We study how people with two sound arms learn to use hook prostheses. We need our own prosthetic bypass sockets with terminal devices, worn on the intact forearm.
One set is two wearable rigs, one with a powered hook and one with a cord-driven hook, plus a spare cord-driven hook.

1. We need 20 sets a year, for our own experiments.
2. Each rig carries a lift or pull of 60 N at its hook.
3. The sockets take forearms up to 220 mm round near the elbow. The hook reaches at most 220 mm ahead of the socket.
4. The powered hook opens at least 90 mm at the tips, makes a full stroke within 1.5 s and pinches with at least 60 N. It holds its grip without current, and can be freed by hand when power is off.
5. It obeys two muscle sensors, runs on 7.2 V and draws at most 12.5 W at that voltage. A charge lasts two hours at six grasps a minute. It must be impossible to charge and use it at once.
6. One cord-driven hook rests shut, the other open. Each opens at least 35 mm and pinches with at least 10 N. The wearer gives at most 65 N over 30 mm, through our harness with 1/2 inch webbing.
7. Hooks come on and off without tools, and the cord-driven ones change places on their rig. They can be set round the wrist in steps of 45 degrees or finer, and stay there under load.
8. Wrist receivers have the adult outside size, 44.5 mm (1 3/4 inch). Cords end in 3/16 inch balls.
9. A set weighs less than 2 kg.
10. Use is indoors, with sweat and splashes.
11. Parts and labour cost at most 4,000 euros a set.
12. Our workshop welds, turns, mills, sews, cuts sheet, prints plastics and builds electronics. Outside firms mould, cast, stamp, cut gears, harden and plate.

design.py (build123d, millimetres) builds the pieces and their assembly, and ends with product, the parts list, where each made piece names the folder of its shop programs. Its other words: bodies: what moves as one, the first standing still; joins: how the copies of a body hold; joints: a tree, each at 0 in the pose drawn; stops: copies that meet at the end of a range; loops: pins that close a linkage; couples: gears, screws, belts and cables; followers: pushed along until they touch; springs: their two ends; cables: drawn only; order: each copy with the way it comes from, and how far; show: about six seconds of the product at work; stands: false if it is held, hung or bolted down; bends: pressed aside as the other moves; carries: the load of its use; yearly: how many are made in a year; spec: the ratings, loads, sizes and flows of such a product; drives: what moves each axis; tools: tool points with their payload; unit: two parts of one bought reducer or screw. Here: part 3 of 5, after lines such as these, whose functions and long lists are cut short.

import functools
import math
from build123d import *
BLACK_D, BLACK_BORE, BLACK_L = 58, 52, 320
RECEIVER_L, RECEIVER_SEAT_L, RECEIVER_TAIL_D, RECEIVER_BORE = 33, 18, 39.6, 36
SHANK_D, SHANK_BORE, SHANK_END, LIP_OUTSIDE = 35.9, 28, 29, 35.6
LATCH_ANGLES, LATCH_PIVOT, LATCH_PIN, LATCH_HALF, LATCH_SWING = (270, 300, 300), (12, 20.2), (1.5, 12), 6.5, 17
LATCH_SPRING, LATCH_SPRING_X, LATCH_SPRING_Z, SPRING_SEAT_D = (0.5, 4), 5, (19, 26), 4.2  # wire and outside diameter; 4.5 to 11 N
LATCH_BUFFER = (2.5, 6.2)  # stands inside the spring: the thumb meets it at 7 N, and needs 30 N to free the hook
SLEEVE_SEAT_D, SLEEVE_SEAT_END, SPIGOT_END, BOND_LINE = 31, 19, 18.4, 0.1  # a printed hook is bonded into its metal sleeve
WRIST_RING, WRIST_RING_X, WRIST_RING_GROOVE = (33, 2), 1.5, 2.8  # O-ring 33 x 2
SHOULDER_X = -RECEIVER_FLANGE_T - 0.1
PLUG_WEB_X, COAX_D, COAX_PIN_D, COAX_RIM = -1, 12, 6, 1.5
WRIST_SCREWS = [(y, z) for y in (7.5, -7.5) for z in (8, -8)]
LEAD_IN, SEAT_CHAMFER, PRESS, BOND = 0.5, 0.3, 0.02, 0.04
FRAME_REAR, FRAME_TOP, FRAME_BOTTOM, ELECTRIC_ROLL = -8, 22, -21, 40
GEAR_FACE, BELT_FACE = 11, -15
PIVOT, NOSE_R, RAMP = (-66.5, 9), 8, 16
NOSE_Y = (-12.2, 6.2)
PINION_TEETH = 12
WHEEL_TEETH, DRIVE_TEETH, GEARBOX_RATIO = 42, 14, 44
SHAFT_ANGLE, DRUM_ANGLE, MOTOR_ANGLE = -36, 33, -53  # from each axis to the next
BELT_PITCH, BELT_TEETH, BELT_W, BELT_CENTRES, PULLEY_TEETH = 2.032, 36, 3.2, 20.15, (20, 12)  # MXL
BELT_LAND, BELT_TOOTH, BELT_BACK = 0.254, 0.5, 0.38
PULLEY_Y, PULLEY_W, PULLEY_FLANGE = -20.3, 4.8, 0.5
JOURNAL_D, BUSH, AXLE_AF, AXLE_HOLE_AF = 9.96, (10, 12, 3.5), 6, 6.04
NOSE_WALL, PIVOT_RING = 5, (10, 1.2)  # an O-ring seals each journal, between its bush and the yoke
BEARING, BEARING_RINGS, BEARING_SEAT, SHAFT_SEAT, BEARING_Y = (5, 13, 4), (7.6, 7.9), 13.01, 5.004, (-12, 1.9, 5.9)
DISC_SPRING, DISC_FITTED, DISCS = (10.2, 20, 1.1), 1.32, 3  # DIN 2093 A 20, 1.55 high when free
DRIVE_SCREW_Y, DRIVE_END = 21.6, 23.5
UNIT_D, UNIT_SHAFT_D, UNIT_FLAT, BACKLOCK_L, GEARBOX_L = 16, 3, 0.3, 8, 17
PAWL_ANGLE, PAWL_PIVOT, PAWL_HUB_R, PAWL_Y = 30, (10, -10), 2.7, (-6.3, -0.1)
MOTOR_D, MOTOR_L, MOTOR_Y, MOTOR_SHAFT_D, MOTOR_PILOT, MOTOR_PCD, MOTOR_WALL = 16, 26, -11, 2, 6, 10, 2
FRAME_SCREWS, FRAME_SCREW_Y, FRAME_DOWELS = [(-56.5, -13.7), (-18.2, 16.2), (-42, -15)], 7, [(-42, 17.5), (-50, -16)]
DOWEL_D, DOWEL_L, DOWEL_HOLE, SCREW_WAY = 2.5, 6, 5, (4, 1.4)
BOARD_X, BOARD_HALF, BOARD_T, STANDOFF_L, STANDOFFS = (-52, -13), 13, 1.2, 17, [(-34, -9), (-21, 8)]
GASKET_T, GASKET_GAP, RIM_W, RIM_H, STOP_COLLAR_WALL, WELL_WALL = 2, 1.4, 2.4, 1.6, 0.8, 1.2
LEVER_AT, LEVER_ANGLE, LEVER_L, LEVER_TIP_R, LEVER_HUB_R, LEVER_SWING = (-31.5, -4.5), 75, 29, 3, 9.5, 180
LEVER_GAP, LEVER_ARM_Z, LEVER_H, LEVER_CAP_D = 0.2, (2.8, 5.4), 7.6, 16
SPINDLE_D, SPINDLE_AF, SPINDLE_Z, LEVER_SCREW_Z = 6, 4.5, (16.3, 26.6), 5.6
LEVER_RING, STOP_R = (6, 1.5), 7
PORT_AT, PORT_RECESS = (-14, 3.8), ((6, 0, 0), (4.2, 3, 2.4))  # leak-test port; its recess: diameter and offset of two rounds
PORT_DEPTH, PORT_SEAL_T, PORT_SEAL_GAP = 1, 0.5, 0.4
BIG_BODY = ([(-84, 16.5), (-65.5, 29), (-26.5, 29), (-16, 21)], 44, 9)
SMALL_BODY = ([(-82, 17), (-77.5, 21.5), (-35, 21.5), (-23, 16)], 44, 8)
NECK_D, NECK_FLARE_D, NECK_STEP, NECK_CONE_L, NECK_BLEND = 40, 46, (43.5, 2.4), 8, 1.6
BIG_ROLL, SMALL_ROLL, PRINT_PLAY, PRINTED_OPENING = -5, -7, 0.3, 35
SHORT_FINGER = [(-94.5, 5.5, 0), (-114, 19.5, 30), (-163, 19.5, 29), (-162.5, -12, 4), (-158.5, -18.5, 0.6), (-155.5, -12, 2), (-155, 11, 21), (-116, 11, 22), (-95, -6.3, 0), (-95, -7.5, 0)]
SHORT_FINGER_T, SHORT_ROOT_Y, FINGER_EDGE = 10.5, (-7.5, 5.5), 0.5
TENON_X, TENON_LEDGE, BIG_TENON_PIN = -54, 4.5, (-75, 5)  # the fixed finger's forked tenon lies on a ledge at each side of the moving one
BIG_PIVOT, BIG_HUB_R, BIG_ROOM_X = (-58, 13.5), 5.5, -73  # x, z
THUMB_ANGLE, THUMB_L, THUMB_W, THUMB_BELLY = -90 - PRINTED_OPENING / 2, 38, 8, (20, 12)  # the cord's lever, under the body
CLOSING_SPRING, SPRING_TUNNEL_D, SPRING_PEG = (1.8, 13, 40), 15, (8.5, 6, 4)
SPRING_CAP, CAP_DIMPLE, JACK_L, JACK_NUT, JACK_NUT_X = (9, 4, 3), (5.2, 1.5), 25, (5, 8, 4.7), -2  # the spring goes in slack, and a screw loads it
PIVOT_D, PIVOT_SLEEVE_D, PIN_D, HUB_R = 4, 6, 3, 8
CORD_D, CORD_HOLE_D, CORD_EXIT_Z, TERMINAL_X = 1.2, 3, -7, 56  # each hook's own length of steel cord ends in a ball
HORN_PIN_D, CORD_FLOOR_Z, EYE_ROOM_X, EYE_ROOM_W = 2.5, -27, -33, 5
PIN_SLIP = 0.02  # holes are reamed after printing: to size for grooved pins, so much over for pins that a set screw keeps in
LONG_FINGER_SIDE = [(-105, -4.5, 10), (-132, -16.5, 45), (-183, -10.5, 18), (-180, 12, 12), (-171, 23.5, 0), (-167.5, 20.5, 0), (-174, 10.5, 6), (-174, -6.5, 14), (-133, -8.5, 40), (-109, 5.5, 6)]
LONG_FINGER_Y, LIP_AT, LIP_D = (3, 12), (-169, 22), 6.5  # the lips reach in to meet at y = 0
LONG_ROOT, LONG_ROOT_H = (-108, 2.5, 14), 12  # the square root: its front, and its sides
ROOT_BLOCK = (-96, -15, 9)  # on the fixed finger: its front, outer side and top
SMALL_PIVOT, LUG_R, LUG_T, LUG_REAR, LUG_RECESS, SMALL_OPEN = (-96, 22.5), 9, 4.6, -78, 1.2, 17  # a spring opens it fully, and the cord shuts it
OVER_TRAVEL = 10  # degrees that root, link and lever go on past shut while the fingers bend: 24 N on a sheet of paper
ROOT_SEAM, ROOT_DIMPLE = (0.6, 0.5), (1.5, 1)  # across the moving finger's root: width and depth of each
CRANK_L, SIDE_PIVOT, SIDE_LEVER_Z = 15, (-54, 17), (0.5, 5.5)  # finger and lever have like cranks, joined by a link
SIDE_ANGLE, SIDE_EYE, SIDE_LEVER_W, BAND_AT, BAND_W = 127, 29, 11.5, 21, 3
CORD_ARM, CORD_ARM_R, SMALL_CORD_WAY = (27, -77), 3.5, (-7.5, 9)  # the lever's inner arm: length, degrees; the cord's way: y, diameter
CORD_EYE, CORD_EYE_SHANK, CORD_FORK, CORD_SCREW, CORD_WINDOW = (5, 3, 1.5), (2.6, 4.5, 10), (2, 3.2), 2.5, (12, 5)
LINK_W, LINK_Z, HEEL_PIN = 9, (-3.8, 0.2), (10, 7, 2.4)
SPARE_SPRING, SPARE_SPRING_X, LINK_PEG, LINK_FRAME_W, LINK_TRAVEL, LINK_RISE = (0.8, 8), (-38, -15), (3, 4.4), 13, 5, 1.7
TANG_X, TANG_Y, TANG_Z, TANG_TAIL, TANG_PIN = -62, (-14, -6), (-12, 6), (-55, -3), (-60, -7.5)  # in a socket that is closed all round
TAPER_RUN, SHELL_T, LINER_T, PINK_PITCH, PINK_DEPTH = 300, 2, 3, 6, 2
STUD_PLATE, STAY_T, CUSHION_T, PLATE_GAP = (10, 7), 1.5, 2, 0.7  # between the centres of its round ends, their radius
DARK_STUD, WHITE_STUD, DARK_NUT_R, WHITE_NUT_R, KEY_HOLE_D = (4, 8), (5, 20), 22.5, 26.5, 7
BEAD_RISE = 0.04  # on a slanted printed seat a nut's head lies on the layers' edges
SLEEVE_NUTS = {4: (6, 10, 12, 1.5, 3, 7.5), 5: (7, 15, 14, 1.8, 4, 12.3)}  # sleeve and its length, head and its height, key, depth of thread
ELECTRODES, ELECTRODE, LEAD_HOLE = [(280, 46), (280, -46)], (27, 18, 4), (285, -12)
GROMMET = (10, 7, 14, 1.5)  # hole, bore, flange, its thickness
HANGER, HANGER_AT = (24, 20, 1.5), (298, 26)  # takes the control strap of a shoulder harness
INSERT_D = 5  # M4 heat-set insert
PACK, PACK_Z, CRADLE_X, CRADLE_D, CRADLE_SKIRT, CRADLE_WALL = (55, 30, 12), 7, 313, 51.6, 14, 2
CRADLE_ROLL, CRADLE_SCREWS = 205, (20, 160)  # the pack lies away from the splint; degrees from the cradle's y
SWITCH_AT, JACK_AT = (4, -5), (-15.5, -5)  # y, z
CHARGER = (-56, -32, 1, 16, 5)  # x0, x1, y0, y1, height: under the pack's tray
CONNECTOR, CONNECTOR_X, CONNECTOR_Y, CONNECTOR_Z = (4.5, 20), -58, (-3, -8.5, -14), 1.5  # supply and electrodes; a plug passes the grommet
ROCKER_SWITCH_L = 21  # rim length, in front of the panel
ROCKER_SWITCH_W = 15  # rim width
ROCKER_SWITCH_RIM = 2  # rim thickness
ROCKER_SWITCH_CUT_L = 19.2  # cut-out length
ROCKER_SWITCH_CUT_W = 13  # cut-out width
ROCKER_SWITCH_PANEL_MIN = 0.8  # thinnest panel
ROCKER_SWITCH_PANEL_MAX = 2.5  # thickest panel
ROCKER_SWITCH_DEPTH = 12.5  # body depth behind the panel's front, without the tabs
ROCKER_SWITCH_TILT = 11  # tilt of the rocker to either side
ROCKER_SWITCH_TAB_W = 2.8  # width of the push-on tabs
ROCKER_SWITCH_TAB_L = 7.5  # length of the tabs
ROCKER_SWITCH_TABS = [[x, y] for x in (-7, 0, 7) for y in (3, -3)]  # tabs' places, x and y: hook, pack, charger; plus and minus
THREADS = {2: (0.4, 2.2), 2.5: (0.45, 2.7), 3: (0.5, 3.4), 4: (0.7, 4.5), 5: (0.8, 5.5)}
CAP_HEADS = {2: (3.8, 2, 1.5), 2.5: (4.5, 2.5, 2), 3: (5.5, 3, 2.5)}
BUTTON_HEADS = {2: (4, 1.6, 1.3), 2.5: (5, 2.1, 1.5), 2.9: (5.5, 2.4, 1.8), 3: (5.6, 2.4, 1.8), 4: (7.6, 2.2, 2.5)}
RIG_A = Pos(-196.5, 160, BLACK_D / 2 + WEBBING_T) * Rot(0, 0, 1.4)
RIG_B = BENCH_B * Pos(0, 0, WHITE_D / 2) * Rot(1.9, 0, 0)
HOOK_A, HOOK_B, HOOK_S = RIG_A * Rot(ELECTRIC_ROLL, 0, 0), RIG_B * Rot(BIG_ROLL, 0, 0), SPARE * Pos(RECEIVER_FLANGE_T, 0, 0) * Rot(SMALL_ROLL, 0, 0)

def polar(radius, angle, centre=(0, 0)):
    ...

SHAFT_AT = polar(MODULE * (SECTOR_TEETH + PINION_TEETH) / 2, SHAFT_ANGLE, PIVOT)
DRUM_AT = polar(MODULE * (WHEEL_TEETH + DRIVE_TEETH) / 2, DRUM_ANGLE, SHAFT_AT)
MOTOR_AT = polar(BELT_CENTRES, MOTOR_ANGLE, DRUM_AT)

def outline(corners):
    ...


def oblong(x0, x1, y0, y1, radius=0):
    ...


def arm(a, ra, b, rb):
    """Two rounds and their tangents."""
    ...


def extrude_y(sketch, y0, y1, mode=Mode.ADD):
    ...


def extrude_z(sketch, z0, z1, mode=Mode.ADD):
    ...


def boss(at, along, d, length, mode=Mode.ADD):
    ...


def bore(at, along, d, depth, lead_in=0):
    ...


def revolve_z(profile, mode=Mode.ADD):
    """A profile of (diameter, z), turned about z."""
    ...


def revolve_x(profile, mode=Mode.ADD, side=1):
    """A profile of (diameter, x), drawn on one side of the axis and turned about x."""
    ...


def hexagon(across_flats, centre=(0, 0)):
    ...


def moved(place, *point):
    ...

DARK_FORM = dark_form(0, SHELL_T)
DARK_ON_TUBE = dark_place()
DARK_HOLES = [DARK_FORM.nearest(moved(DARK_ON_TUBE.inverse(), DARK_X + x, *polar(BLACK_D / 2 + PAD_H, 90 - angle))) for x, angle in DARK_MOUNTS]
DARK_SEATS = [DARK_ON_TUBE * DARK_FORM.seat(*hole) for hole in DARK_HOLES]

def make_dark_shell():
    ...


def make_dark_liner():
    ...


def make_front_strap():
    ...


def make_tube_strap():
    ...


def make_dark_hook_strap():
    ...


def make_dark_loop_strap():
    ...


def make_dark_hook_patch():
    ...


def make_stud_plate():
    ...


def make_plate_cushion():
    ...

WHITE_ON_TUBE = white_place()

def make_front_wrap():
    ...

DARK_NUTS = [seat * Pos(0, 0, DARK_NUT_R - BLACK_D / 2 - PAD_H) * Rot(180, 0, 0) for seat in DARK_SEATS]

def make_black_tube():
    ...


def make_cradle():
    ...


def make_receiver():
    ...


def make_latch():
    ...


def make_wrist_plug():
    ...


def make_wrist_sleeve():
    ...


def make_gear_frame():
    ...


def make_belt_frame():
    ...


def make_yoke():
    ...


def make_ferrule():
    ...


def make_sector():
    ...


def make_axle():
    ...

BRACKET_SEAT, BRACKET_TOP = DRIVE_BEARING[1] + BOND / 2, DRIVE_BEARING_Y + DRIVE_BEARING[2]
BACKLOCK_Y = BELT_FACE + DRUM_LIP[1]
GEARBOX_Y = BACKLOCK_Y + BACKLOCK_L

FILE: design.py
def make_release_lever():
    tip = polar(LEVER_L, LEVER_ANGLE)
    with BuildPart() as lever:
        for d, height in ((2 * LEVER_HUB_R, LEVER_ARM_Z[1] + 0.2), (LEVER_CAP_D, LEVER_H)):
            boss((0, 0, 0), (0, 0, 1), d, height)
            fillet(lever.faces().sort_by(Axis.Z)[-1].edges(), 1)
        with BuildSketch(Plane.XY.offset(LEVER_ARM_Z[0])):
            waist = [(3, LEVER_HUB_R - 0.8, 0), (13, LEVER_TIP_R + 1, 14), (LEVER_L + LEVER_TIP_R, LEVER_TIP_R, LEVER_TIP_R - 0.2)]
            add(Rot(0, 0, LEVER_ANGLE) * outline(waist + [(x, -y, r) for x, y, r in waist[::-1]]))
            add(arm((0, 0), 4.5, (-LEVER_HUB_R + 0.5, 0), 2.5))
        extrude(amount=LEVER_ARM_Z[1] - LEVER_ARM_Z[0])
        with Locations((*tip, LEVER_ARM_Z[1])):
            Sphere(LEVER_TIP_R - 0.6)
        bore((0, 0, 0), (0, 0, 1), LEVER_RING[0] + 2 * LEVER_RING[1] + 0.8, 1)
        with BuildSketch():
            Circle(SPINDLE_D / 2 + 0.1)
            Rectangle(SPINDLE_AF + 0.1, SPINDLE_AF + 0.1, mode=Mode.INTERSECT)
        extrude(amount=SPINDLE_Z[1] - FRAME_TOP - LEVER_GAP, mode=Mode.SUBTRACT)
        with BuildSketch():  # the stop pin's track
            SlotArc(Edge.make_three_point_arc(*[polar(STOP_R, -91 - turn) for turn in (0, LEVER_SWING / 2, LEVER_SWING - 2)]), DOWEL_D + 0.3)
        extrude(amount=2.3, mode=Mode.SUBTRACT)
        bore((0, 0, 0), (0, 0, 1), THREADS[3][1], LEVER_H)
        bore((0, 0, LEVER_H), (0, 0, -1), BUTTON_HEADS[3][0] + 0.5, LEVER_H - LEVER_SCREW_Z, LEAD_IN)
    return lever.part


def make_port_seal():
    with BuildPart() as seal:
        with BuildSketch():
            for d, x, y in PORT_RECESS:
                with Locations((x, y)):
                    Circle(d / 2 - 0.1)
            Circle(THREADS[2.5][1] / 2, mode=Mode.SUBTRACT)
        extrude(amount=PORT_SEAL_T)
    return seal.part


# ======== Printed hooks
def printed_body(rows, height, edge):
    """The faceted body on its stepped neck, and the spigot for the wrist's sleeve."""
    (rear, waist), (step_d, step), spigot = rows[-1], NECK_STEP, SLEEVE_SEAT_D - 2 * BOND_LINE
    with BuildPart(mode=Mode.PRIVATE) as body:
        for x, half in rows:
            with BuildSketch(Plane.YZ.offset(x)):
                RectangleRounded(2 * half, height, edge)
        loft(ruled=True)
        revolve_x([(0, rear - NECK_BLEND), (2 * waist, rear - NECK_BLEND), (2 * (waist + NECK_BLEND), rear), (NECK_FLARE_D, rear), (NECK_FLARE_D, rear + step), (step_d, rear + step),
                   (NECK_D, rear + NECK_CONE_L), (NECK_D, SHOULDER_X), (spigot, SHOULDER_X), (spigot, SPIGOT_END - LEAD_IN), (spigot - 2 * LEAD_IN, SPIGOT_END), (0, SPIGOT_END)])
    return body.part


def about(centre, angle):
    return Pos(*centre) * Rot(0, 0, angle) * Pos(-centre[0], -centre[1])


def on_thumb(z, opened=0):
    """Where the thumb's back crosses a height."""
    return BIG_PIVOT[0] + (z - BIG_PIVOT[1]) / math.tan(math.radians(THUMB_ANGLE + opened)), z


SHORT_MIDDLE, BIG_FRONT, BIG_SIDE = sum(SHORT_ROOT_Y) / 2, BIG_BODY[0][0][0], BIG_BODY[0][1][1]
TENON_Y = (SHORT_ROOT_Y[0] - TENON_LEDGE, SHORT_ROOT_Y[1] + TENON_LEDGE)
BIG_HORN = polar(THUMB_W / 2, THUMB_ANGLE - 90, polar(THUMB_L, THUMB_ANGLE, BIG_PIVOT))
BIG_SPRING = [(on_thumb(0)[0] + length, SHORT_MIDDLE, 0) for length in (0, CLOSING_SPRING[2])]
SEAT_WAY = Vector(1, 0, 0).rotate(Axis.Y, PRINTED_OPENING / 2)
# Pin holes: mouth, direction, diameter, depth
BIG_BODY_PINS = [((BIG_PIVOT[0], 17, BIG_PIVOT[1]), (0, -1, 0), PIVOT_D + PIN_SLIP, 35), ((BIG_TENON_PIN[0], 13, BIG_TENON_PIN[1]), (0, -1, 0), PIN_D + PIN_SLIP, 28)]
BIG_BODY_PLUGS = [(mouth, round(d) + 1) for mouth, _, d, _ in BIG_BODY_PINS]  # set screws in inserts behind the pins, two diameters long


def thumb_outline(grow=0):
    end, (belly, width) = THUMB_L + THUMB_W / 2, THUMB_BELLY
    with BuildSketch(mode=Mode.PRIVATE) as side:
        add(outline([(0, 0, 0), (end, 0, THUMB_W / 2 - 0.5), (end, -THUMB_W - grow, THUMB_W / 2 - 0.5), (belly, -width - grow, 0), (0, -BIG_HUB_R - grow, 0)]))
        Circle(BIG_HUB_R + grow)
    return Pos(*BIG_PIVOT) * Rot(0, 0, THUMB_ANGLE) * side.sketch

def make_big_body():
    half, hub = BIG_BODY[1] / 2, BIG_HUB_R + PRINT_PLAY
    y0, y1, roof = SHORT_ROOT_Y[0] - PRINT_PLAY, SHORT_ROOT_Y[1] + PRINT_PLAY, BIG_PIVOT[1] + hub
    with BuildPart() as body:
        add(printed_body(*BIG_BODY))
        extrude_y(oblong(BIG_FRONT, TENON_X, 0, SHORT_FINGER_T + 0.1), TENON_Y[0] - 0.1, TENON_Y[1] + 0.1, Mode.SUBTRACT)
        # room for the moving finger, open to the underside; the thumb stops on its rear wall
        room = [(BIG_FRONT, 0), (BIG_FRONT, -half), on_thumb(-half, PRINTED_OPENING), BIG_PIVOT, (BIG_PIVOT[0], roof), (BIG_ROOM_X, roof), (BIG_ROOM_X, 0)]
        extrude_y(outline([(x, z, 0) for x, z in room]), y0, y1, Mode.SUBTRACT)
        extrude_z(outline([(BIG_FRONT, y1, 0), (BIG_FRONT + 7, y1, 0), (BIG_FRONT, y1 + 5, 0)]), -half, -SHORT_FINGER_T, Mode.SUBTRACT)
        bore((BIG_PIVOT[0], y0, BIG_PIVOT[1]), (0, 1, 0), 2 * hub, y1 - y0)
        # the spring's tunnel, the seat of the jack's nut, and a straight way for the cord
        bore((BIG_PIVOT[0], SHORT_MIDDLE, 0), (1, 0, 0), SPRING_TUNNEL_D, JACK_NUT_X - BIG_PIVOT[0])
        extrude(Plane.YZ.offset(JACK_NUT_X) * hexagon(JACK_NUT[1], (SHORT_MIDDLE, 0)), amount=JACK_NUT[2], mode=Mode.SUBTRACT)
        bore((JACK_NUT_X, SHORT_MIDDLE, 0), (1, 0, 0), THREADS[5][1], SHANK_END)
        fan = [(BIG_PIVOT[0], CORD_FLOOR_Z, 0), (SPIGOT_END, CORD_EXIT_Z - CORD_D, 0), (SPIGOT_END, CORD_EXIT_Z + 2 * CORD_D, 0), (BIG_PIVOT[0], 4 - half, 0)]
        extrude_y(outline(fan), SHORT_MIDDLE - CORD_HOLE_D / 2, SHORT_MIDDLE + CORD_HOLE_D / 2, Mode.SUBTRACT)
        extrude_y(oblong(BIG_PIVOT[0], EYE_ROOM_X, CORD_FLOOR_Z, fan[-1][1]), SHORT_MIDDLE - EYE_ROOM_W / 2, SHORT_MIDDLE + EYE_ROOM_W / 2, Mode.SUBTRACT)
        for pin in BIG_BODY_PINS:
            bore(*pin)
        for mouth, d in BIG_BODY_PLUGS:
            bore(mouth, (0, 1, 0), d + 1, BIG_SIDE)
    return body.part


def short_finger(rear, z0):
    """The hooked blade, its edges broken."""
    extrude_z(outline([(rear, SHORT_ROOT_Y[1], 0), *SHORT_FINGER, (rear, SHORT_ROOT_Y[0], 0)]), z0, z0 + SHORT_FINGER_T)
    chamfer([edge for edge in edges().filter_by(Plane.XY) if edge.center().X < rear - 1], FINGER_EDGE)


def make_short_fixed_finger():
    with BuildPart() as finger:
        short_finger(BIG_FRONT, 0)
        extrude_z(oblong(BIG_FRONT, TENON_X, *TENON_Y), 0, SHORT_FINGER_T)
        for gap in (thumb_outline(2 * PRINT_PLAY), oblong(on_thumb(0)[0] - 1, TENON_X, 0, SHORT_FINGER_T)):
            extrude_y(gap, SHORT_ROOT_Y[0] - PRINT_PLAY, SHORT_ROOT_Y[1] + PRINT_PLAY, Mode.SUBTRACT)
        bore((BIG_TENON_PIN[0], TENON_Y[0], BIG_TENON_PIN[1]), (0, 1, 0), PIN_D + PIN_SLIP, BIG_SIDE)
    return finger.part


def make_short_moving_finger():
    foot, tip, length = SPRING_PEG
    with BuildPart() as finger:
        short_finger(on_thumb(-SHORT_FINGER_T)[0] - 2, -SHORT_FINGER_T)
        extrude_y(thumb_outline(), *SHORT_ROOT_Y)
        with Locations(Plane(BIG_SPRING[0], z_dir=SEAT_WAY)):
            Cone(foot / 2, tip / 2, length, align=(Align.CENTER, Align.CENTER, Align.MIN))
        bore((BIG_HORN[0], SHORT_MIDDLE - CORD_HOLE_D / 2, BIG_HORN[1]), (0, 1, 0), 2 * THUMB_W, CORD_HOLE_D)  # slot for the cord's eye
        for (x, z), d in ((BIG_PIVOT, PIVOT_D + PRINT_PLAY), (BIG_HORN, HORN_PIN_D)):
            bore((x, 10, z), (0, -1, 0), d, 20)
    return finger.part


# The link's pins with the hook at rest, and the finger's with it shut
LINK_PINS, HEEL = [(x, y - CRANK_L) for x, y in (SMALL_PIVOT, SIDE_PIVOT)], polar(CRANK_L, SMALL_OPEN - 90, SMALL_PIVOT)
LINK_Y, LINK_MIDDLE, SIDE_MIDDLE = LINK_PINS[1][1], sum(LINK_Z) / 2, sum(SIDE_LEVER_Z) / 2
NECK_PIN, CORD_AT = (SPARE_SPRING_X[1] + PIN_D / 2, LINK_Y), polar(*CORD_ARM, SIDE_PIVOT)
SMALL_FRONT, SMALL_SIDE, SMALL_UNDERSIDE = SMALL_BODY[0][0][0], -SMALL_BODY[0][1][1], -SMALL_BODY[1] / 2
SMALL_BODY_PINS = [((TANG_PIN[0], SMALL_SIDE, TANG_PIN[1]), (0, 1, 0), PIN_D, 23), ((*SIDE_PIVOT, SMALL_UNDERSIDE), (0, 0, 1), PIVOT_D, 36), ((*NECK_PIN, SMALL_UNDERSIDE), (0, 0, 1), PIN_D, 28)]


def side_lever_place(opened=0):
    return Pos(*SIDE_PIVOT) * Rot(0, 0, SIDE_ANGLE - opened)


def make_small_body():
    play, frame = LONG_ROOT_H / 2 + PRINT_PLAY, LINK_FRAME_W / 2 + PRINT_PLAY
    x, y = SMALL_PIVOT
    with BuildPart() as body:
        add(printed_body(*SMALL_BODY))
        lug = outline([(LUG_REAR + 7, y - LUG_R, 0), (LUG_REAR + 7, y + 1, 0), (LUG_REAR, y + LUG_R, 1), (x - LUG_R, y + LUG_R, LUG_R), (x - LUG_R, y - LUG_R, LUG_R - 1)])
        extrude_z(lug, play, play + LUG_T)
        extrude_z(lug, -play - LUG_T, -play)
        # the tang's socket; rooms for the finger's root, the link, its spring, the cord and the lever, whose crank stops on the front wall
        extrude_y(tang_outline(0.1), TANG_Y[0] - 0.1, TANG_Y[1] + 0.1, Mode.SUBTRACT)
        extrude_z(oblong(SMALL_FRONT, SMALL_FRONT + (y - LONG_ROOT[1]) * math.radians(OVER_TRAVEL), LONG_ROOT[1] - PRINT_PLAY, y), -play, play, Mode.SUBTRACT)
        extrude_z(oblong(SMALL_FRONT, SHANK_END, LINK_Y - LINK_W / 2 - PRINT_PLAY, LINK_PINS[0][1] + (LINK_W + LINK_RISE) / 2 + PRINT_PLAY), LINK_Z[0] - PRINT_PLAY, LINK_Z[1] + PRINT_PLAY, Mode.SUBTRACT)
        extrude(Pos(0, 0, LINK_MIDDLE) * oblong(SIDE_PIVOT[0] - LINK_TRAVEL - PIVOT_D / 2, SHANK_END, LINK_Y - frame, LINK_Y + frame + LINK_RISE), amount=SPARE_SPRING[1] / 2 + PRINT_PLAY, both=True, mode=Mode.SUBTRACT)
        bore((SIDE_PIVOT[0] - 5, SMALL_CORD_WAY[0], SIDE_MIDDLE), (1, 0, 0), SMALL_CORD_WAY[1], 100)
        room = outline([(-5, -33, 0), (14, -33, 0), (30, -27, 0), (30, -17.5, 0), (17, -16, 0), (11, -7, 0), (11, 14, 0), (-21, 14, 0), (-21, 3, 0), (-6.5, -4, 0), (-5, -14, 0)])
        for hollow in (Pos(*SIDE_PIVOT) * room, side_lever_place(PRINTED_OPENING - SMALL_OPEN) * side_lever_outline()):
            extrude_z(hollow, SIDE_LEVER_Z[0] - PRINT_PLAY, SIDE_LEVER_Z[1] + PRINT_PLAY, Mode.SUBTRACT)
        band = oblong(BAND_AT - BAND_W, SIDE_EYE, -SIDE_LEVER_W, SIDE_LEVER_W / 2 + 1.1)
        extrude_z(side_lever_place(-SMALL_OPEN - OVER_TRAVEL) * band, SIDE_LEVER_Z[0] - 1.1, play, Mode.SUBTRACT)
        long, wide = CORD_WINDOW
        extrude_z(Pos(*CORD_AT) * oblong(-wide / 2, long - wide / 2, -wide / 2, wide / 2, 2), SMALL_UNDERSIDE, SIDE_MIDDLE, Mode.SUBTRACT)
        for pin in SMALL_BODY_PINS:
            bore(*pin)
        bore((*LINK_PINS[1], 0), (0, 0, -1), PIVOT_D + 1, 25)  # way in for the link's pin
        bore((x, y, 0), (0, 0, -1), INSERT_D, LUG_TOP)
        bore((x, y, 0), (0, 0, 1), PIVOT_D + 0.2, LUG_TOP)
        bore((x, y, LUG_TOP), (0, 0, -1), BUTTON_HEADS[4][0] + 0.4, LUG_RECESS)
    return body.part


def long_finger(side):
    """A hooked blade with a round lip and a square root."""
    root = SMALL_PIVOT[0]
    with BuildPart(mode=Mode.PRIVATE) as finger:
        extrude_y(outline([(root, LONG_FINGER_SIDE[0][1], 0), *LONG_FINGER_SIDE, (root, LONG_FINGER_SIDE[-1][1], 0)]), *sorted(side * y for y in LONG_FINGER_Y))
        boss((LIP_AT[0], 0, LIP_AT[1]), (0, side, 0), LIP_D, LONG_FINGER_Y[1])
        extrude_z(oblong(LONG_ROOT[0], SMALL_FRONT - PRINT_PLAY, side * LONG_ROOT[1], side * LONG_ROOT[2], 0.5), -LONG_ROOT_H / 2, LONG_ROOT_H / 2)
    return finger.part


def tang_outline(grow=0):
    low, high, tail, step, end = TANG_Z[0] - grow, TANG_Z[1] + grow, TANG_TAIL[1] + grow, TANG_X + 2 * grow, TANG_TAIL[0] + 2 * grow
    return outline([(SMALL_FRONT, low, 0), (end, low, 0), (end, tail, 0), (step, tail, 0), (step, high, 0), (SMALL_FRONT, high, 0)])


def make_long_fixed_finger():
    front, side, top = ROOT_BLOCK
    with BuildPart() as finger:
        extrude_z(oblong(front, SMALL_FRONT, side, -LONG_ROOT[1]), -LONG_ROOT_H / 2, top)
        fillet(finger.edges().filter_by(Axis.X).group_by(Axis.Z)[-1], 1)
        add(long_finger(-1))
        extrude_y(tang_outline(), *TANG_Y)
        bore((TANG_PIN[0], -30, TANG_PIN[1]), (0, 1, 0), PIN_D, 30)
    return finger.part


HEEL_HOLE = ((*HEEL, -LONG_ROOT_H / 2), (0, 0, 1), PIVOT_D, HEEL_PIN[0])


def make_long_moving_finger():
    with BuildPart() as finger:
        add(long_finger(1))
        extrude_z(arm(SMALL_PIVOT, HUB_R, HEEL, LINK_W / 2), -LONG_ROOT_H / 2, LONG_ROOT_H / 2)
        room = LINK_W / 2 + PRINT_PLAY
        extrude_z(arm(HEEL, room, polar(20, 10, HEEL), 11.5) + oblong(HEEL[0] - LINK_W / 2, SMALL_FRONT, 0, HEEL[1]), LINK_Z[0] - PRINT_PLAY, LINK_Z[1] + PRINT_PLAY, Mode.SUBTRACT)  # fork for the link
        bore((*SMALL_PIVOT, -10), (0, 0, 1), PIVOT_SLEEVE_D + PRINT_PLAY, 20)
        bore(*HEEL_HOLE)
        seam, top = ROOT_BLOCK[0], LONG_ROOT_H / 2
        extrude_z(oblong(seam - ROOT_SEAM[0] / 2, seam + ROOT_SEAM[0] / 2, *LONG_ROOT[1:]), top - ROOT_SEAM[1], top, Mode.SUBTRACT)
        bore((seam, sum(LONG_ROOT[1:]) / 2, top), (0, 0, -1), *ROOT_DIMPLE)
    return finger.part


SIDE_CRANK, SIDE_CORD = polar(CRANK_L, -90 - SIDE_ANGLE), polar(CORD_ARM[0], CORD_ARM[1] - SIDE_ANGLE)
SIDE_LEVER_T, SIDE_LEVER_HOLES = SIDE_LEVER_Z[1] - SIDE_LEVER_Z[0], [(SIDE_CRANK, PIVOT_D - PRESS), ((0, 0), PIVOT_D + 0.2), ((SIDE_EYE, 0), PIN_D)]


def side_lever_outline():
    half = SIDE_LEVER_W / 2
    with BuildSketch(mode=Mode.PRIVATE) as blank:
        add(arm((0, 0), half, SIDE_CRANK, LINK_W / 2))
        add(arm(SIDE_CRANK, LINK_W / 2, SIDE_CORD, CORD_ARM_R))
        add(outline([(0, -half, 0), (SIDE_EYE + 1, -half, 1), (SIDE_EYE + 6, 0, 1), (SIDE_EYE + 1, half, 1), (0, half, 0)]))
    return blank.sketch


def make_side_lever():  # aluminium, as a printed one this slim wouldn't bear a full pull on the cord
    with BuildPart() as lever:
        extrude_z(side_lever_outline(), 0, SIDE_LEVER_T)
        for spot, d in (*SIDE_LEVER_HOLES, (SIDE_CORD, CORD_SCREW)):
            bore((*spot, 0), (0, 0, 1), d, SIDE_LEVER_T)
        gap, depth = CORD_FORK
        extrude(Pos(*SIDE_CORD, SIDE_LEVER_T / 2) * oblong(-LINK_W, depth, -LINK_W, LINK_W), amount=gap / 2, both=True, mode=Mode.SUBTRACT)
    return lever.part


SLEEVE_HALF, SLEEVE_BORE = LONG_ROOT_H / 2 + PRINT_PLAY, PIVOT_D + 0.1


def make_pivot_sleeve():
    with BuildPart() as spacer:
        Cylinder(PIVOT_SLEEVE_D / 2, 2 * SLEEVE_HALF)
        Hole(SLEEVE_BORE / 2)
    return spacer.part


def make_link():
    x0, x1, (peg, width) = SPARE_SPRING_X[0], SPARE_SPRING_X[1] + PIN_D + LINK_TRAVEL, LINK_PEG
    with BuildPart() as link:
        with BuildSketch():
            add(arm(LINK_PINS[0], LINK_W / 2, LINK_PINS[1], LINK_W / 2))
            add(arm(LINK_PINS[1], LINK_W / 2, (x0, LINK_Y), LINK_W / 2))
            with Locations((0, LINK_Y)):
                add(oblong(x0 - 4, x1 + 3, -LINK_FRAME_W / 2, LINK_FRAME_W / 2, 2))
                add(oblong(x0, x1, -SPARE_SPRING[1] / 2 - 0.2, SPARE_SPRING[1] / 2 + 0.2), mode=Mode.SUBTRACT)
                add(oblong(x0 - 2, x0 + peg, -width / 2, width / 2, 1))
            with Locations(*LINK_PINS):
                Circle((PIVOT_D + PRINT_PLAY) / 2, mode=Mode.SUBTRACT)
        extrude(amount=LINK_Z[1] - LINK_Z[0])
    return link.part


CAP_PROFILE = [(SPRING_CAP[0] - 2, -SPRING_CAP[1]), (SPRING_CAP[0], 1 - SPRING_CAP[1]), (SPRING_CAP[0], 0), (CLOSING_SPRING[1], 0), (CLOSING_SPRING[1], SPRING_CAP[2])]


def make_spring_cap():
    with BuildPart() as cap:
        revolve_z([(0, -SPRING_CAP[1]), *CAP_PROFILE, (0, SPRING_CAP[2])])
        bore((0, 0, SPRING_CAP[2]), (0, 0, -1), *CAP_DIMPLE, LEAD_IN)
    return cap.part


# ======== Bought parts
def coil(wire, d, length):
    return sleeve(d - 2 * wire, d, length)


def make_closing_spring():
    """Its front coil leans with the thumb."""
    wire, d, length = CLOSING_SPRING
    with BuildPart() as spring:
        add(sleeve(d - 2 * wire, d, length + d, -d))
        split(bisect_by=Plane.XY.rotated((0, PRINTED_OPENING / 2, 0)))
    return spring.part


def make_disc_spring():
    inside, outside, thick = DISC_SPRING
    with BuildPart() as disc:
        revolve_z([(outside, 0), (outside, thick), (inside, DISC_FITTED), (inside, DISC_FITTED - thick)])
    return disc.part


@functools.cache
def stud(d, length):
    with BuildPart() as bolt:
        revolve_z([(0, 0), (d, 0), (d, length - 0.12 * d), (0.76 * d, length), (0, length)])
    return bolt.part


@functools.cache
def sleeve_nut(d):
    shank, length, head, height, key, depth = SLEEVE_NUTS[d]
    with BuildPart() as barrel:
        revolve_z([(0, depth - length), (d, depth - length), (d, -length), (shank - 0.6, -length), (shank, 0.3 - length), (shank, 0), (head, 0), (head, height), (0, height)])
        fillet(barrel.edges().group_by(Axis.Z)[-1], 0.6 * height)
        extrude_z(hexagon(key), -height, height, Mode.SUBTRACT)
    return barrel.part


TERMINAL_BALL, TERMINAL_SHANK, COUPLER = 4.8, (2.8, 8), (8, -4.4, 14)  # 3/16 inch ball terminal; the coupler's diameter and ends, from the ball


def make_ball_terminal():
    with BuildPart() as terminal:
        Sphere(TERMINAL_BALL / 2)
        boss((0, 0, 0), (0, 0, -1), *TERMINAL_SHANK)
    return terminal.part


def make_cord_eye():
    (d, hole, thick), (shank, start, end) = CORD_EYE, CORD_EYE_SHANK
    with BuildPart() as eye:
        extrude(arm((0, 0), d / 2, (start, 0), shank / 2 - 0.3), amount=thick / 2, both=True)
        boss((start, 0, 0), (1, 0, 0), shank, end - start)
        Hole(hole / 2)
    return eye.part


def make_cord_screw():
    with BuildPart() as screw:
        add(stud(CORD_SCREW, SIDE_LEVER_T))
        extrude_z(oblong(-CORD_SCREW, CORD_SCREW, -0.2, 0.2), 0, 0.9, Mode.SUBTRACT)
    return screw.part


def make_cord_coupler():
    """The ball goes in from the side and is drawn into its seat."""
    d, front, rear = COUPLER
    with BuildPart() as coupler:
        boss((0, 0, front), (0, 0, 1), d, rear - front)
        chamfer(coupler.edges().filter_by(GeomType.CIRCLE), 1)
        bore((0, 0, -TERMINAL_BALL / 2), (0, 0, 1), TERMINAL_BALL + 0.1, 10)
        bore((0, 0, 4.5), (0, -1, 0), TERMINAL_BALL + 0.2, d)
        extrude_z(arm((0, 0), CORD_HOLE_D / 2, (0, -d), CORD_HOLE_D / 2), front, 4.5, Mode.SUBTRACT)
    return coupler.part


def make_cord_hanger():
    length, width, thick = HANGER
    with BuildPart() as hanger:
        extrude_z(outline([(0, -3, 1), (length / 2, -width / 2, 3), (length, -width / 2, 3), (length, width / 2, 3), (length / 2, width / 2, 3), (0, 3, 1)]), 0, thick)
        extrude_z(oblong(length - 7, length - 3, 3 - width / 2, width / 2 - 3, 1), 0, thick, Mode.SUBTRACT)
        extrude_z(oblong(0, 10, -2, 2), 0, 2 * thick)  # crimped on the cord
    return hanger.part


def make_lever_band():
    with BuildPart() as band:
        with BuildSketch(Plane.YZ):
            RectangleRounded(SIDE_LEVER_W + 1.6, SIDE_LEVER_Z[1] - SIDE_LEVER_Z[0] + 1.6, 0.8)
            Rectangle(SIDE_LEVER_W - 0.1, SIDE_LEVER_Z[1] - SIDE_LEVER_Z[0] - 0.1, mode=Mode.SUBTRACT)
        extrude(amount=BAND_W / 2, both=True)
    return band.part


@functools.cache
def cap_screw(d, length):
    head, height, key = CAP_HEADS[d]
    with BuildPart() as screw:
        revolve_z([(0, -length), (0.76 * d, -length), (d, 0.12 * d - length), (d, 0), (head, 0), (head, 0.9 * height), (head - 0.2 * height, height), (0, height)])
        extrude_z(hexagon(key), 0.45 * height, height, Mode.SUBTRACT)
    return screw.part


@functools.cache
def round_head_screw(d, length, cross=False):
    head, height, key = BUTTON_HEADS[d]
    with BuildPart() as screw:
        with BuildSketch(Plane.XZ):
            with BuildLine():
                rim = Polyline((0.22 * head, height), (0, height), (0, -length), (0.38 * d, -length), (d / 2, 0.12 * d - length), (d / 2, 0), (head / 2, 0), (head / 2, 0.15 * height))
                RadiusArc(rim @ 0, rim @ 1, head / 2)
            make_face()
        revolve(axis=Axis.Z)
        for recess in (oblong(-0.8 * key, 0.8 * key, -0.2 * key, 0.2 * key), oblong(-0.2 * key, 0.2 * key, -0.8 * key, 0.8 * key)) if cross else (hexagon(key),):
            extrude_z(recess, 0.35 * height, height, Mode.SUBTRACT)
    return screw.part


@functools.cache
def set_screw(d, length):
    with BuildPart() as screw:
        revolve_z([(0, -length), (0.76 * d, -length), (d, 0.12 * d - length), (d, 0), (0, 0)])
        extrude_z(hexagon(0.47 * d), -0.4 * length, 0, Mode.SUBTRACT)
    return screw.part


@functools.cache
def dowel(d, length):
    with BuildPart() as pin:
        boss((0, 0, 0), (0, 0, 1), d, length)
        chamfer(pin.edges().filter_by(GeomType.CIRCLE), d / 10)
    return pin.part


@functools.cache
def spring_pin(d, length):
    with BuildPart() as pin:
        Cylinder(d / 2, length)
        chamfer(pin.edges().filter_by(GeomType.CIRCLE), d / 10)
        Cylinder(0.3 * d, length, mode=Mode.SUBTRACT)
        with Locations((0, -d / 2, 0)):
            Box(0.12 * d, d, length, mode=Mode.SUBTRACT)
    return pin.part


@functools.cache
def sleeve(inside, outside, length, start=0):
    with BuildPart() as ring:
        revolve_z([(inside, start), (outside, start), (outside, start + length), (inside, start + length)])
    return ring.part


@functools.cache
def o_ring(inside, cord):
    with BuildPart() as ring:
        Torus((inside + cord) / 2, cord / 2)
    return ring.part


def nut(d, flats, height):
    with BuildPart() as body:
        extrude_z(hexagon(flats), 0, height)
        bore((0, 0, 0), (0, 0, 1), d, height)
    return body.part


def make_heel_pin():
    length, head, height = HEEL_PIN
    with BuildPart() as pin:
        boss((0, 0, 0), (0, 0, -1), head, height)
        fillet(pin.faces().sort_by(Axis.Z)[0].edges(), height - 0.2)
        add(dowel(PIVOT_D, length))
    return pin.part


def make_standoff():
    with BuildPart() as standoff:
        extrude_z(hexagon(4), 0, STANDOFF_L)
        boss((0, 0, 0), (0, 0, -1), 2, 4)
        bore((0, 0, STANDOFF_L), (0, 0, -1), 2, 6)
    return standoff.part


def shaft_flat(d, z0, z1):
    extrude_z(oblong(d / 2 - UNIT_FLAT, d, -d, d), z0, z1, Mode.SUBTRACT)


def make_motor():
    with BuildPart() as motor:
        rear = MOTOR_Y + MOTOR_L
        revolve_z([(MOTOR_SHAFT_D + 0.04, MOTOR_Y - 1), (MOTOR_PILOT - 0.03, MOTOR_Y - 1), (MOTOR_PILOT - 0.03, MOTOR_Y), (MOTOR_D, MOTOR_Y), (MOTOR_D, rear), (0, rear),
                   (0, rear - 4), (MOTOR_D - 2.6, rear - 4), (MOTOR_D - 2.6, MOTOR_Y + 4), (MOTOR_SHAFT_D + 0.04, MOTOR_Y + 4)])
        for side in (1, -1):
            bore((side * MOTOR_PCD / 2, 0, MOTOR_Y), (0, 0, 1), 2, 3.6)
    return motor.part


def make_motor_rotor():
    with BuildPart() as rotor:
        boss((0, 0, MOTOR_Y + 4.05), (0, 0, 1), MOTOR_D - 3, MOTOR_L - 8.1)
        boss((0, 0, PULLEY_Y), (0, 0, 1), MOTOR_SHAFT_D, MOTOR_L)
        shaft_flat(MOTOR_SHAFT_D, PULLEY_Y, PULLEY_Y + PULLEY_W)
    return rotor.part


def make_backlock():
    with BuildPart() as case:
        shaft = UNIT_SHAFT_D + 0.04
        revolve_z([(shaft, BACKLOCK_Y), (UNIT_D - 0.8, BACKLOCK_Y), (UNIT_D, BACKLOCK_Y + 0.4), (UNIT_D, GEARBOX_Y), (shaft, GEARBOX_Y), (shaft, GEARBOX_Y - 1.5), (UNIT_D - 4, GEARBOX_Y - 1.5), (UNIT_D - 4, BACKLOCK_Y + 2), (shaft, BACKLOCK_Y + 2)])
    return case.part


def make_backlock_rotor():
    with BuildPart() as rotor:
        boss((0, 0, BACKLOCK_Y + 2.05), (0, 0, 1), UNIT_D - 4.2, BACKLOCK_L - 3.6)
        boss((0, 0, PULLEY_Y), (0, 0, 1), UNIT_SHAFT_D, GEARBOX_Y + 4 - PULLEY_Y)
        shaft_flat(UNIT_SHAFT_D, PULLEY_Y, PULLEY_Y + PULLEY_W)
        shaft_flat(UNIT_SHAFT_D, GEARBOX_Y + 0.2, GEARBOX_Y + 4)
    return rotor.part


def d_hole(d):
    with BuildSketch(mode=Mode.PRIVATE) as hole:
        Circle(d / 2)
        add(oblong(d / 2 - UNIT_FLAT, d, -d, d), mode=Mode.SUBTRACT)
    return hole.sketch


def make_gearbox():
    with BuildPart() as case:
        shaft, end = UNIT_SHAFT_D + 0.04, GEARBOX_Y + GEARBOX_L
        revolve_z([(5.04, GEARBOX_Y), (UNIT_D - 0.8, GEARBOX_Y), (UNIT_D, GEARBOX_Y + 0.4), (UNIT_D, end), (shaft, end), (shaft, end - 4), (UNIT_D - 3, end - 4), (UNIT_D - 3, GEARBOX_Y + 2), (5.04, GEARBOX_Y + 2)])
    return case.part


def make_gearbox_sun():
    with BuildPart() as sun:
        revolve_z([(0, GEARBOX_Y + 0.2), (5, GEARBOX_Y + 0.2), (5, GEARBOX_Y + 2.05), (6.5, GEARBOX_Y + 2.05), (6.5, GEARBOX_Y + 6), (0, GEARBOX_Y + 6)])
        extrude_z(d_hole(UNIT_SHAFT_D), GEARBOX_Y, GEARBOX_Y + 4.5, Mode.SUBTRACT)
    return sun.part


def make_gearbox_carrier():
    with BuildPart() as carrier:
        boss((0, 0, GEARBOX_Y + 6.05), (0, 0, 1), UNIT_D - 3.4, GEARBOX_L - 10.1)
        boss((0, 0, DRIVE_END), (0, 0, -1), UNIT_SHAFT_D, GEARBOX_L)
        shaft_flat(UNIT_SHAFT_D, BRACKET_TOP, DRIVE_END)
    return carrier.part


def pitch_radius(teeth):
    return teeth * BELT_PITCH / (2 * math.pi)


def pulley(teeth, shaft):
    outside = pitch_radius(teeth) - BELT_LAND
    with BuildPart() as wheel:
        with BuildSketch(Plane.XY.offset(PULLEY_Y)):
            Circle(outside)
            with PolarLocations(outside, teeth):
                Rectangle(2 * BELT_TOOTH + 0.2, 1.2, mode=Mode.SUBTRACT)
        extrude(amount=PULLEY_W)
        for z in (PULLEY_Y, PULLEY_Y + PULLEY_W - PULLEY_FLANGE):
            boss((0, 0, z), (0, 0, 1), 2 * outside + 2, PULLEY_FLANGE)
        extrude_z(d_hole(shaft), PULLEY_Y, PULLEY_Y + PULLEY_W, Mode.SUBTRACT)
    return wheel.part


BELT_RADII = [pitch_radius(teeth) for teeth in PULLEY_TEETH]
BELT_LEAN = math.degrees(math.asin((BELT_RADII[0] - BELT_RADII[1]) / BELT_CENTRES))
BELT_RUN = BELT_CENTRES * math.cos(math.radians(BELT_LEAN))


def on_belt(s, out):
    """The point s along the belt from where it leaves the large pulley, and out from the pitch line."""
    big, small = BELT_RADII
    top, wrap = 90 - BELT_LEAN, small * math.radians(180 - 2 * BELT_LEAN)
    if 0 <= s < BELT_RUN:
        return polar(s, top - 90, polar(big + out, top))
    if 0 <= s < BELT_RUN + wrap:
        return polar(small + out, top - math.degrees((s - BELT_RUN) / small), (BELT_CENTRES, 0))
    if 0 <= s < 2 * BELT_RUN + wrap:
        return polar(s - BELT_RUN - wrap, -top - 90, polar(small + out, -top, (BELT_CENTRES, 0)))
    return polar(big + out, top - math.degrees((s % -(BELT_PITCH * BELT_TEETH)) / big))


def make_belt():
    tooth = ((-0.55, 0), (-0.38, BELT_TOOTH), (0.38, BELT_TOOTH), (0.55, 0))
    with BuildPart() as belt:
        with BuildSketch(Plane.XY.offset(PULLEY_Y + PULLEY_W / 2)):
            add(arm((0, 0), BELT_RADII[0] + BELT_BACK, (BELT_CENTRES, 0), BELT_RADII[1] + BELT_BACK))
            add(outline([(*on_belt(k * BELT_PITCH + u, -BELT_LAND - depth), 0) for k in range(BELT_TEETH) for u, depth in tooth]), mode=Mode.SUBTRACT)
        extrude(amount=BELT_W / 2, both=True)
    return belt.part


def make_coax_plug():
    with BuildPart() as plug:
        face, disc, rim = SHANK_END + 1, RECEIVER_BORE - 0.05, RECEIVER_TAIL_D - 1
        revolve_x([(0, 12), (COAX_PIN_D - 1, 12), (COAX_PIN_D, 13), (COAX_PIN_D, face), (disc, face), (disc, RECEIVER_L), (rim, RECEIVER_L), (rim, RECEIVER_L + COAX_RIM), (0, RECEIVER_L + COAX_RIM)])
    return plug.part


def make_coax_socket():
    with BuildPart() as socket:
        revolve_x([(0, FRAME_REAR + 2), (COAX_D - 0.05, FRAME_REAR + 2), (COAX_D - 0.05, PLUG_WEB_X), (COAX_D + 2, PLUG_WEB_X), (COAX_D + 2, SHANK_END - 2), (COAX_PIN_D + 0.1, SHANK_END - 2), (COAX_PIN_D + 0.1, 11), (0, 11)])
    return socket.part


def make_electrode():
    long, wide, high = ELECTRODE
    with BuildPart() as electrode:
        with BuildSketch():
            RectangleRounded(long, wide, 3)
        extrude(amount=high)
        chamfer(electrode.faces().sort_by(Axis.Z)[0].edges(), 2.8)
        with Locations(*[(x, 0, high) for x in (-9, 0, 9)]):  # two contacts, and the ground between them
            Box(4, wide - 6, 2)
    return electrode.part


def make_grommet():
    hole, inside, flange, thick = GROMMET
    with BuildPart() as grommet:
        revolve_z([(inside, -thick), (flange, -thick), (flange, 0), (hole, 0), (hole, SHELL_T), (flange, SHELL_T), (flange, SHELL_T + thick), (inside, SHELL_T + thick)])
    return grommet.part


def make_pack():
    with BuildPart() as pack:
        Box(*PACK, align=(Align.MAX, Align.CENTER, Align.MIN))
        fillet(pack.edges().filter_by(Axis.X), 1)
    return pack.part


def make_charger():
    with BuildPart() as module:
        extrude_z(oblong(*CHARGER[:4], 1), -CHARGER[4], 0)
    return module.part


def make_rocker_switch_housing():
    with BuildPart() as housing:
        with Locations((0, 0, ROCKER_SWITCH_RIM / 2)):
            Box(ROCKER_SWITCH_L, ROCKER_SWITCH_W, ROCKER_SWITCH_RIM)
        fillet(housing.edges().filter_by(Axis.Z), 1)
        chamfer(housing.faces().sort_by(Axis.Z)[-1].edges(), 0.5)
        with Locations((0, 0, -ROCKER_SWITCH_DEPTH / 2)):
            Box(ROCKER_SWITCH_CUT_L - 0.3, ROCKER_SWITCH_CUT_W - 0.3, ROCKER_SWITCH_DEPTH)
        with BuildSketch(Plane.XZ):  # snap wedges at both ends; their slopes take every panel thickness
            end = ROCKER_SWITCH_CUT_L / 2 - 0.2
            Polygon((end, -ROCKER_SWITCH_PANEL_MIN), (end + 0.75, -ROCKER_SWITCH_PANEL_MAX - 0.4), (end, -ROCKER_SWITCH_DEPTH * 0.65), align=None)
            mirror(about=Plane.YZ)
        extrude(amount=ROCKER_SWITCH_CUT_W * 0.22, both=True)
        with Locations((0, 0, -2.5 - ROCKER_SWITCH_L / 10)):  # well for the rocker
            Box(ROCKER_SWITCH_CUT_L - 2.3, ROCKER_SWITCH_CUT_W - 1.7, ROCKER_SWITCH_L, align=(Align.CENTER, Align.CENTER, Align.MIN), mode=Mode.SUBTRACT)
        with Locations(Location((0, 0, ROCKER_SWITCH_RIM / 2), (90, 0, 0))):
            Cylinder(0.65, ROCKER_SWITCH_CUT_W - 0.8, mode=Mode.SUBTRACT)  # the rocker's pivots snap in here
        with Locations(*[(x, y, -ROCKER_SWITCH_DEPTH - ROCKER_SWITCH_TAB_L / 2) for x, y in ROCKER_SWITCH_TABS]):
            Box(0.8, ROCKER_SWITCH_TAB_W, ROCKER_SWITCH_TAB_L)
        with Locations(*[Location((x, y, -ROCKER_SWITCH_DEPTH - ROCKER_SWITCH_TAB_L * 0.6), (0, 90, 0)) for x, y in ROCKER_SWITCH_TABS]):
            Cylinder(ROCKER_SWITCH_TAB_W / 7, 2, mode=Mode.SUBTRACT)
    return housing.part


def make_rocker_switch_rocker():
    r, slope = ROCKER_SWITCH_CUT_L / 2 - 1.3, math.tan(math.radians(ROCKER_SWITCH_TILT))
    top = ROCKER_SWITCH_RIM / 2 + 0.3  # height of the V's bottom above the pivot
    with BuildPart() as level:
        with BuildSketch(Plane.XZ):
            Circle(r)
            Polygon((0, top), (r, top + r * slope), (r, -2), (-r, -2), (-r, top + r * slope), align=None, mode=Mode.INTERSECT)
        extrude(amount=ROCKER_SWITCH_CUT_W / 2 - 1, both=True)
        with Locations(Location((0, 0, 0), (90, 0, 0))):
            Cylinder(0.6, ROCKER_SWITCH_CUT_W - 0.9)
        with BuildSketch(Plane(Location((0.55 * r, 0, top + 0.55 * r * slope), (0, -ROCKER_SWITCH_TILT, 0)))):
            Rectangle(r * 0.4, 0.6)  # I: on
        extrude(amount=-0.2, mode=Mode.SUBTRACT)
        with BuildSketch(Plane(Location((-0.55 * r, 0, top + 0.55 * r * slope), (0, ROCKER_SWITCH_TILT, 0)))):
            Circle(r * 0.2)  # O: off
            Circle(r * 0.2 - 0.5, mode=Mode.SUBTRACT)
        extrude(amount=-0.2, mode=Mode.SUBTRACT)
    with BuildPart() as rocker:
        with Locations(Location((0, 0, ROCKER_SWITCH_RIM / 2), (0, -ROCKER_SWITCH_TILT, 0))):
            add(level.part)
    return rocker.part


def make_jack():
    with BuildPart() as jack:
        revolve_z([(0, -13), (6.5, -13), (6.5, -8), (8, -8), (8, 0), (10, 0), (10, 2), (5.7, 2), (5.7, -9), (2, -9), (2, 1), (0, 1)])
    return jack.part


# ======== Places
def aim(at, z_dir, x_dir=None):
    return (Plane(at, x_dir, z_dir) if x_dir else Plane(at, z_dir=z_dir)).location


def spin(centre, angle=0, y=0):
    """On an axis along the hook's y, with the piece's x turned from the hook's x toward its z."""
    cos, sin = polar(1, angle)
    return aim((centre[0], y, centre[1]), (0, 1, 0), (cos, 0, sin))


def spot(place, *point):
    return list(moved(place, *point))


def way(place, *direction):
    return list(moved(place, *direction) - place.position)


SHAFT_TURN = SHAFT_ANGLE + 180 + 180 / PINION_TEETH
DRIVE_TURN = DRUM_ANGLE + 180 + 180 / DRIVE_TEETH + (DRUM_ANGLE - SHAFT_TURN) * WHEEL_TEETH / DRIVE_TEETH

DRIVE_TURN = DRIVE_TURN % (360 / DRIVE_TEETH) + 3 * 360 / DRIVE_TEETH  # the set screw looks up
BIG_PULLEY_TURN = MOTOR_ANGLE - 90 + BELT_LEAN
SMALL_PULLEY_TURN = BIG_PULLEY_TURN - math.degrees(BELT_RUN / BELT_RADII[1])
ON_SHAFT, ON_DRIVE, ON_DRUM = HOOK_A * spin(SHAFT_AT, SHAFT_TURN), HOOK_A * spin(DRUM_AT, DRIVE_TURN), HOOK_A * spin(DRUM_AT, PAWL_ANGLE)
ON_INPUT, ON_ROTOR = HOOK_A * spin(DRUM_AT, BIG_PULLEY_TURN), HOOK_A * spin(MOTOR_AT, SMALL_PULLEY_TURN)
GEAR_COVER_Y, BELT_COVER_Y, BOARD_Y = GEAR_FACE + GASKET_GAP, BELT_FACE - GASKET_GAP, GEAR_FACE + STANDOFF_L
ON_LEVER = HOOK_A * Pos(*LEVER_AT, FRAME_TOP + LEVER_GAP)
SPLINT_A, SPLINT_B = RIG_A * DARK_ON_TUBE, RIG_B * WHITE_ON_TUBE
HOOKS = (HOOK_A, HOOK_B, HOOK_S)
RECEIVERS = [hook * Rot(angle - 90, 0, 0) for hook, angle in zip(HOOKS, LATCH_ANGLES)]
PLATES = [SPLINT_A * DARK_FORM.seat(*hole) * DARK_FORM.seat(*DARK_HOLES[0]).inverse() for hole in DARK_HOLES]
ON_CRADLE = RIG_A * Pos(CRADLE_X, 0, 0) * Rot(CRADLE_ROLL, 0, 0)
ON_SWITCH, ON_JACK = (ON_CRADLE * aim((0, *at), (1, 0, 0), (0, 1, 0)) for at in (SWITCH_AT, JACK_AT))
ON_CAP = HOOK_B * aim(BIG_SPRING[1], (1, 0, 0))
TERMINALS = [hook * aim((TERMINAL_X, 0, 0), (1, 0, 0), (0, 0, -1)) for hook in HOOKS[1:]]
SMALL_SPRING = [(x, LINK_Y, LINK_MIDDLE) for x in SPARE_SPRING_X]
ON_SIDE_LEVER = HOOK_S * Pos(0, 0, SIDE_LEVER_Z[0]) * side_lever_place()
ON_CORD_EYE = HOOK_S * Pos(*CORD_AT, SIDE_MIDDLE)
ON_HORN_EYE = HOOK_B * spin(BIG_HORN, math.degrees(math.atan2(CORD_EXIT_Z - BIG_HORN[1], SPIGOT_END - BIG_HORN[0])), SHORT_MIDDLE)
LUG_TOP = LONG_ROOT_H / 2 + PRINT_PLAY + LUG_T

if __name__ == "__main__":
    receiver, latch, wrist_sleeve, ferrule, electrode, standoff = make_receiver(), make_latch(), make_wrist_sleeve(), make_ferrule(), make_electrode(), make_standoff()
    plate, cushion, terminal, disc = make_stud_plate(), make_plate_cushion(), make_ball_terminal(), make_disc_spring()
    assembly = Compound(children=[
        RIG_A * make_black_tube(),  # Black tube-1
        RIG_A * Rot(35, 0, 0) * make_front_wrap(),  # Front wrap-1
        RIG_A * make_tube_strap(),  # Tube strap-1
        SPLINT_A * make_dark_shell(),  # Dark shell-1
        SPLINT_A * make_dark_liner(),  # Dark liner-1
        SPLINT_A * make_front_strap(),  # Front strap-1
        SPLINT_A * make_dark_hook_strap(),  # Dark hook strap-1
        SPLINT_A * make_dark_loop_strap(),  # Dark loop strap-1
        SPLINT_A * make_dark_hook_patch(),  # Dark hook patch-1
        *[SPLINT_A * DARK_FORM.seat(*at, SHELL_T) * electrode for at in ELECTRODES],  # Electrode
        SPLINT_A * DARK_FORM.seat(*LEAD_HOLE) * make_grommet(),  # Grommet-1
        *[place * plate for place in PLATES],  # Stud plate
        *[place * cushion for place in PLATES],  # Plate cushion
        *[RIG_A * seat * aim((0, 0, SHELL_T + STAY_T), (0, 0, -1)) * stud(*DARK_STUD) for seat in DARK_SEATS],  # Splint screw
        *[RIG_A * place * Pos(0, 0, BEAD_RISE) * sleeve_nut(DARK_STUD[0]) for place in DARK_NUTS],  # Splint nut
        ON_CRADLE * make_cradle(),  # Cradle-1
        ON_CRADLE * Pos(-CRADLE_WALL - PRINT_PLAY, 0, PACK_Z) * make_pack(),  # Battery pack-1
        ON_CRADLE * Pos(0, 0, PACK_Z - CRADLE_WALL) * make_charger(),  # Charger-1
        *[ON_CRADLE * aim((CONNECTOR_X, y, CONNECTOR_Z), (1, 0, 0)) * dowel(*CONNECTOR) for y in CONNECTOR_Y],  # Lead connector
        ON_SWITCH * make_rocker_switch_housing(),  # Switch-1
        ON_SWITCH * make_rocker_switch_rocker(),  # Switch rocker-1
        ON_JACK * make_jack(),  # Charging socket-1
        ON_JACK * Pos(0, 0, -CRADLE_WALL - 2) * nut(8, 10, 2),  # Socket nut-1
        *[ON_CRADLE * aim((-CRADLE_SKIRT / 2, *polar(BLACK_D / 2, angle)), (0, *polar(1, angle))) * round_head_screw(2.9, 9.5, True) for angle in CRADLE_SCREWS],  # Cradle screw
        HOOK_A * make_coax_plug(),  # Coaxial plug-1

        *[place * receiver for place in RECEIVERS],  # Receiver
        *[place * latch for place in RECEIVERS],  # Latch
        *[place * spin(LATCH_PIVOT, 0, -LATCH_PIN[1] / 2) * dowel(*LATCH_PIN) for place in RECEIVERS],  # Latch pin
        *[place * Pos(LATCH_SPRING_X, 0, LATCH_SPRING_Z[0]) * coil(*LATCH_SPRING, LATCH_SPRING_Z[1] - LATCH_SPRING_Z[0]) for place in RECEIVERS],  # Latch spring
        *[place * Pos(LATCH_SPRING_X, 0, LATCH_SPRING_Z[0]) * dowel(*LATCH_BUFFER) for place in RECEIVERS],  # Latch buffer
        *[hook * aim((WRIST_RING_X, 0, 0), (1, 0, 0)) * o_ring(*WRIST_RING) for hook in HOOKS],  # Wrist O-ring
        *[hook * wrist_sleeve for hook in HOOKS[1:]],  # Wrist sleeve
        *[place * terminal for place in TERMINALS],  # Ball terminal

        HOOK_A * make_wrist_plug(),  # Wrist plug-1
        HOOK_A * make_coax_socket(),  # Coaxial socket-1
        *[HOOK_A * aim((PLUG_WEB_X, y, z), (1, 0, 0)) * cap_screw(3, 12) for y, z in WRIST_SCREWS],  # Wrist screw
        HOOK_A * make_gear_frame(),  # Gear frame-1
        HOOK_A * make_belt_frame(),  # Belt frame-1
        *[HOOK_A * spin(at, 0, FRAME_SCREW_Y) * cap_screw(3, 12) for at in FRAME_SCREWS],  # Frame screw
        *[HOOK_A * spin(at, 0, -DOWEL_L / 2) * dowel(DOWEL_D, DOWEL_L) for at in FRAME_DOWELS],  # Frame dowel
        *[HOOK_A * spin(PIVOT, 0, y) * sleeve(*BUSH) for y in (NOSE_Y[0] + NOSE_WALL - BUSH[2], NOSE_Y[1] - NOSE_WALL)],  # Pivot bush
        *[HOOK_A * spin(PIVOT, 0, y - math.copysign(NOSE_WALL - BUSH[2], y) / 2) * o_ring(*PIVOT_RING) for y in NOSE_Y],  # Pivot O-ring
        *[HOOK_A * spin(SHAFT_AT, 0, y) * sleeve(BEARING_RINGS[1], *BEARING[1:]) for y in BEARING_Y],  # Bearing outer ring
        *[HOOK_A * spin(SHAFT_AT, 0, y) * sleeve(BEARING[0], BEARING_RINGS[0], BEARING[2]) for y in BEARING_Y],  # Bearing inner ring
        HOOK_A * spin(PIVOT) * make_sector(),  # Sector gear-1
        HOOK_A * spin(PIVOT) * make_axle(),  # Hexagon axle-1
        HOOK_A * make_yoke(),  # Yoke-1
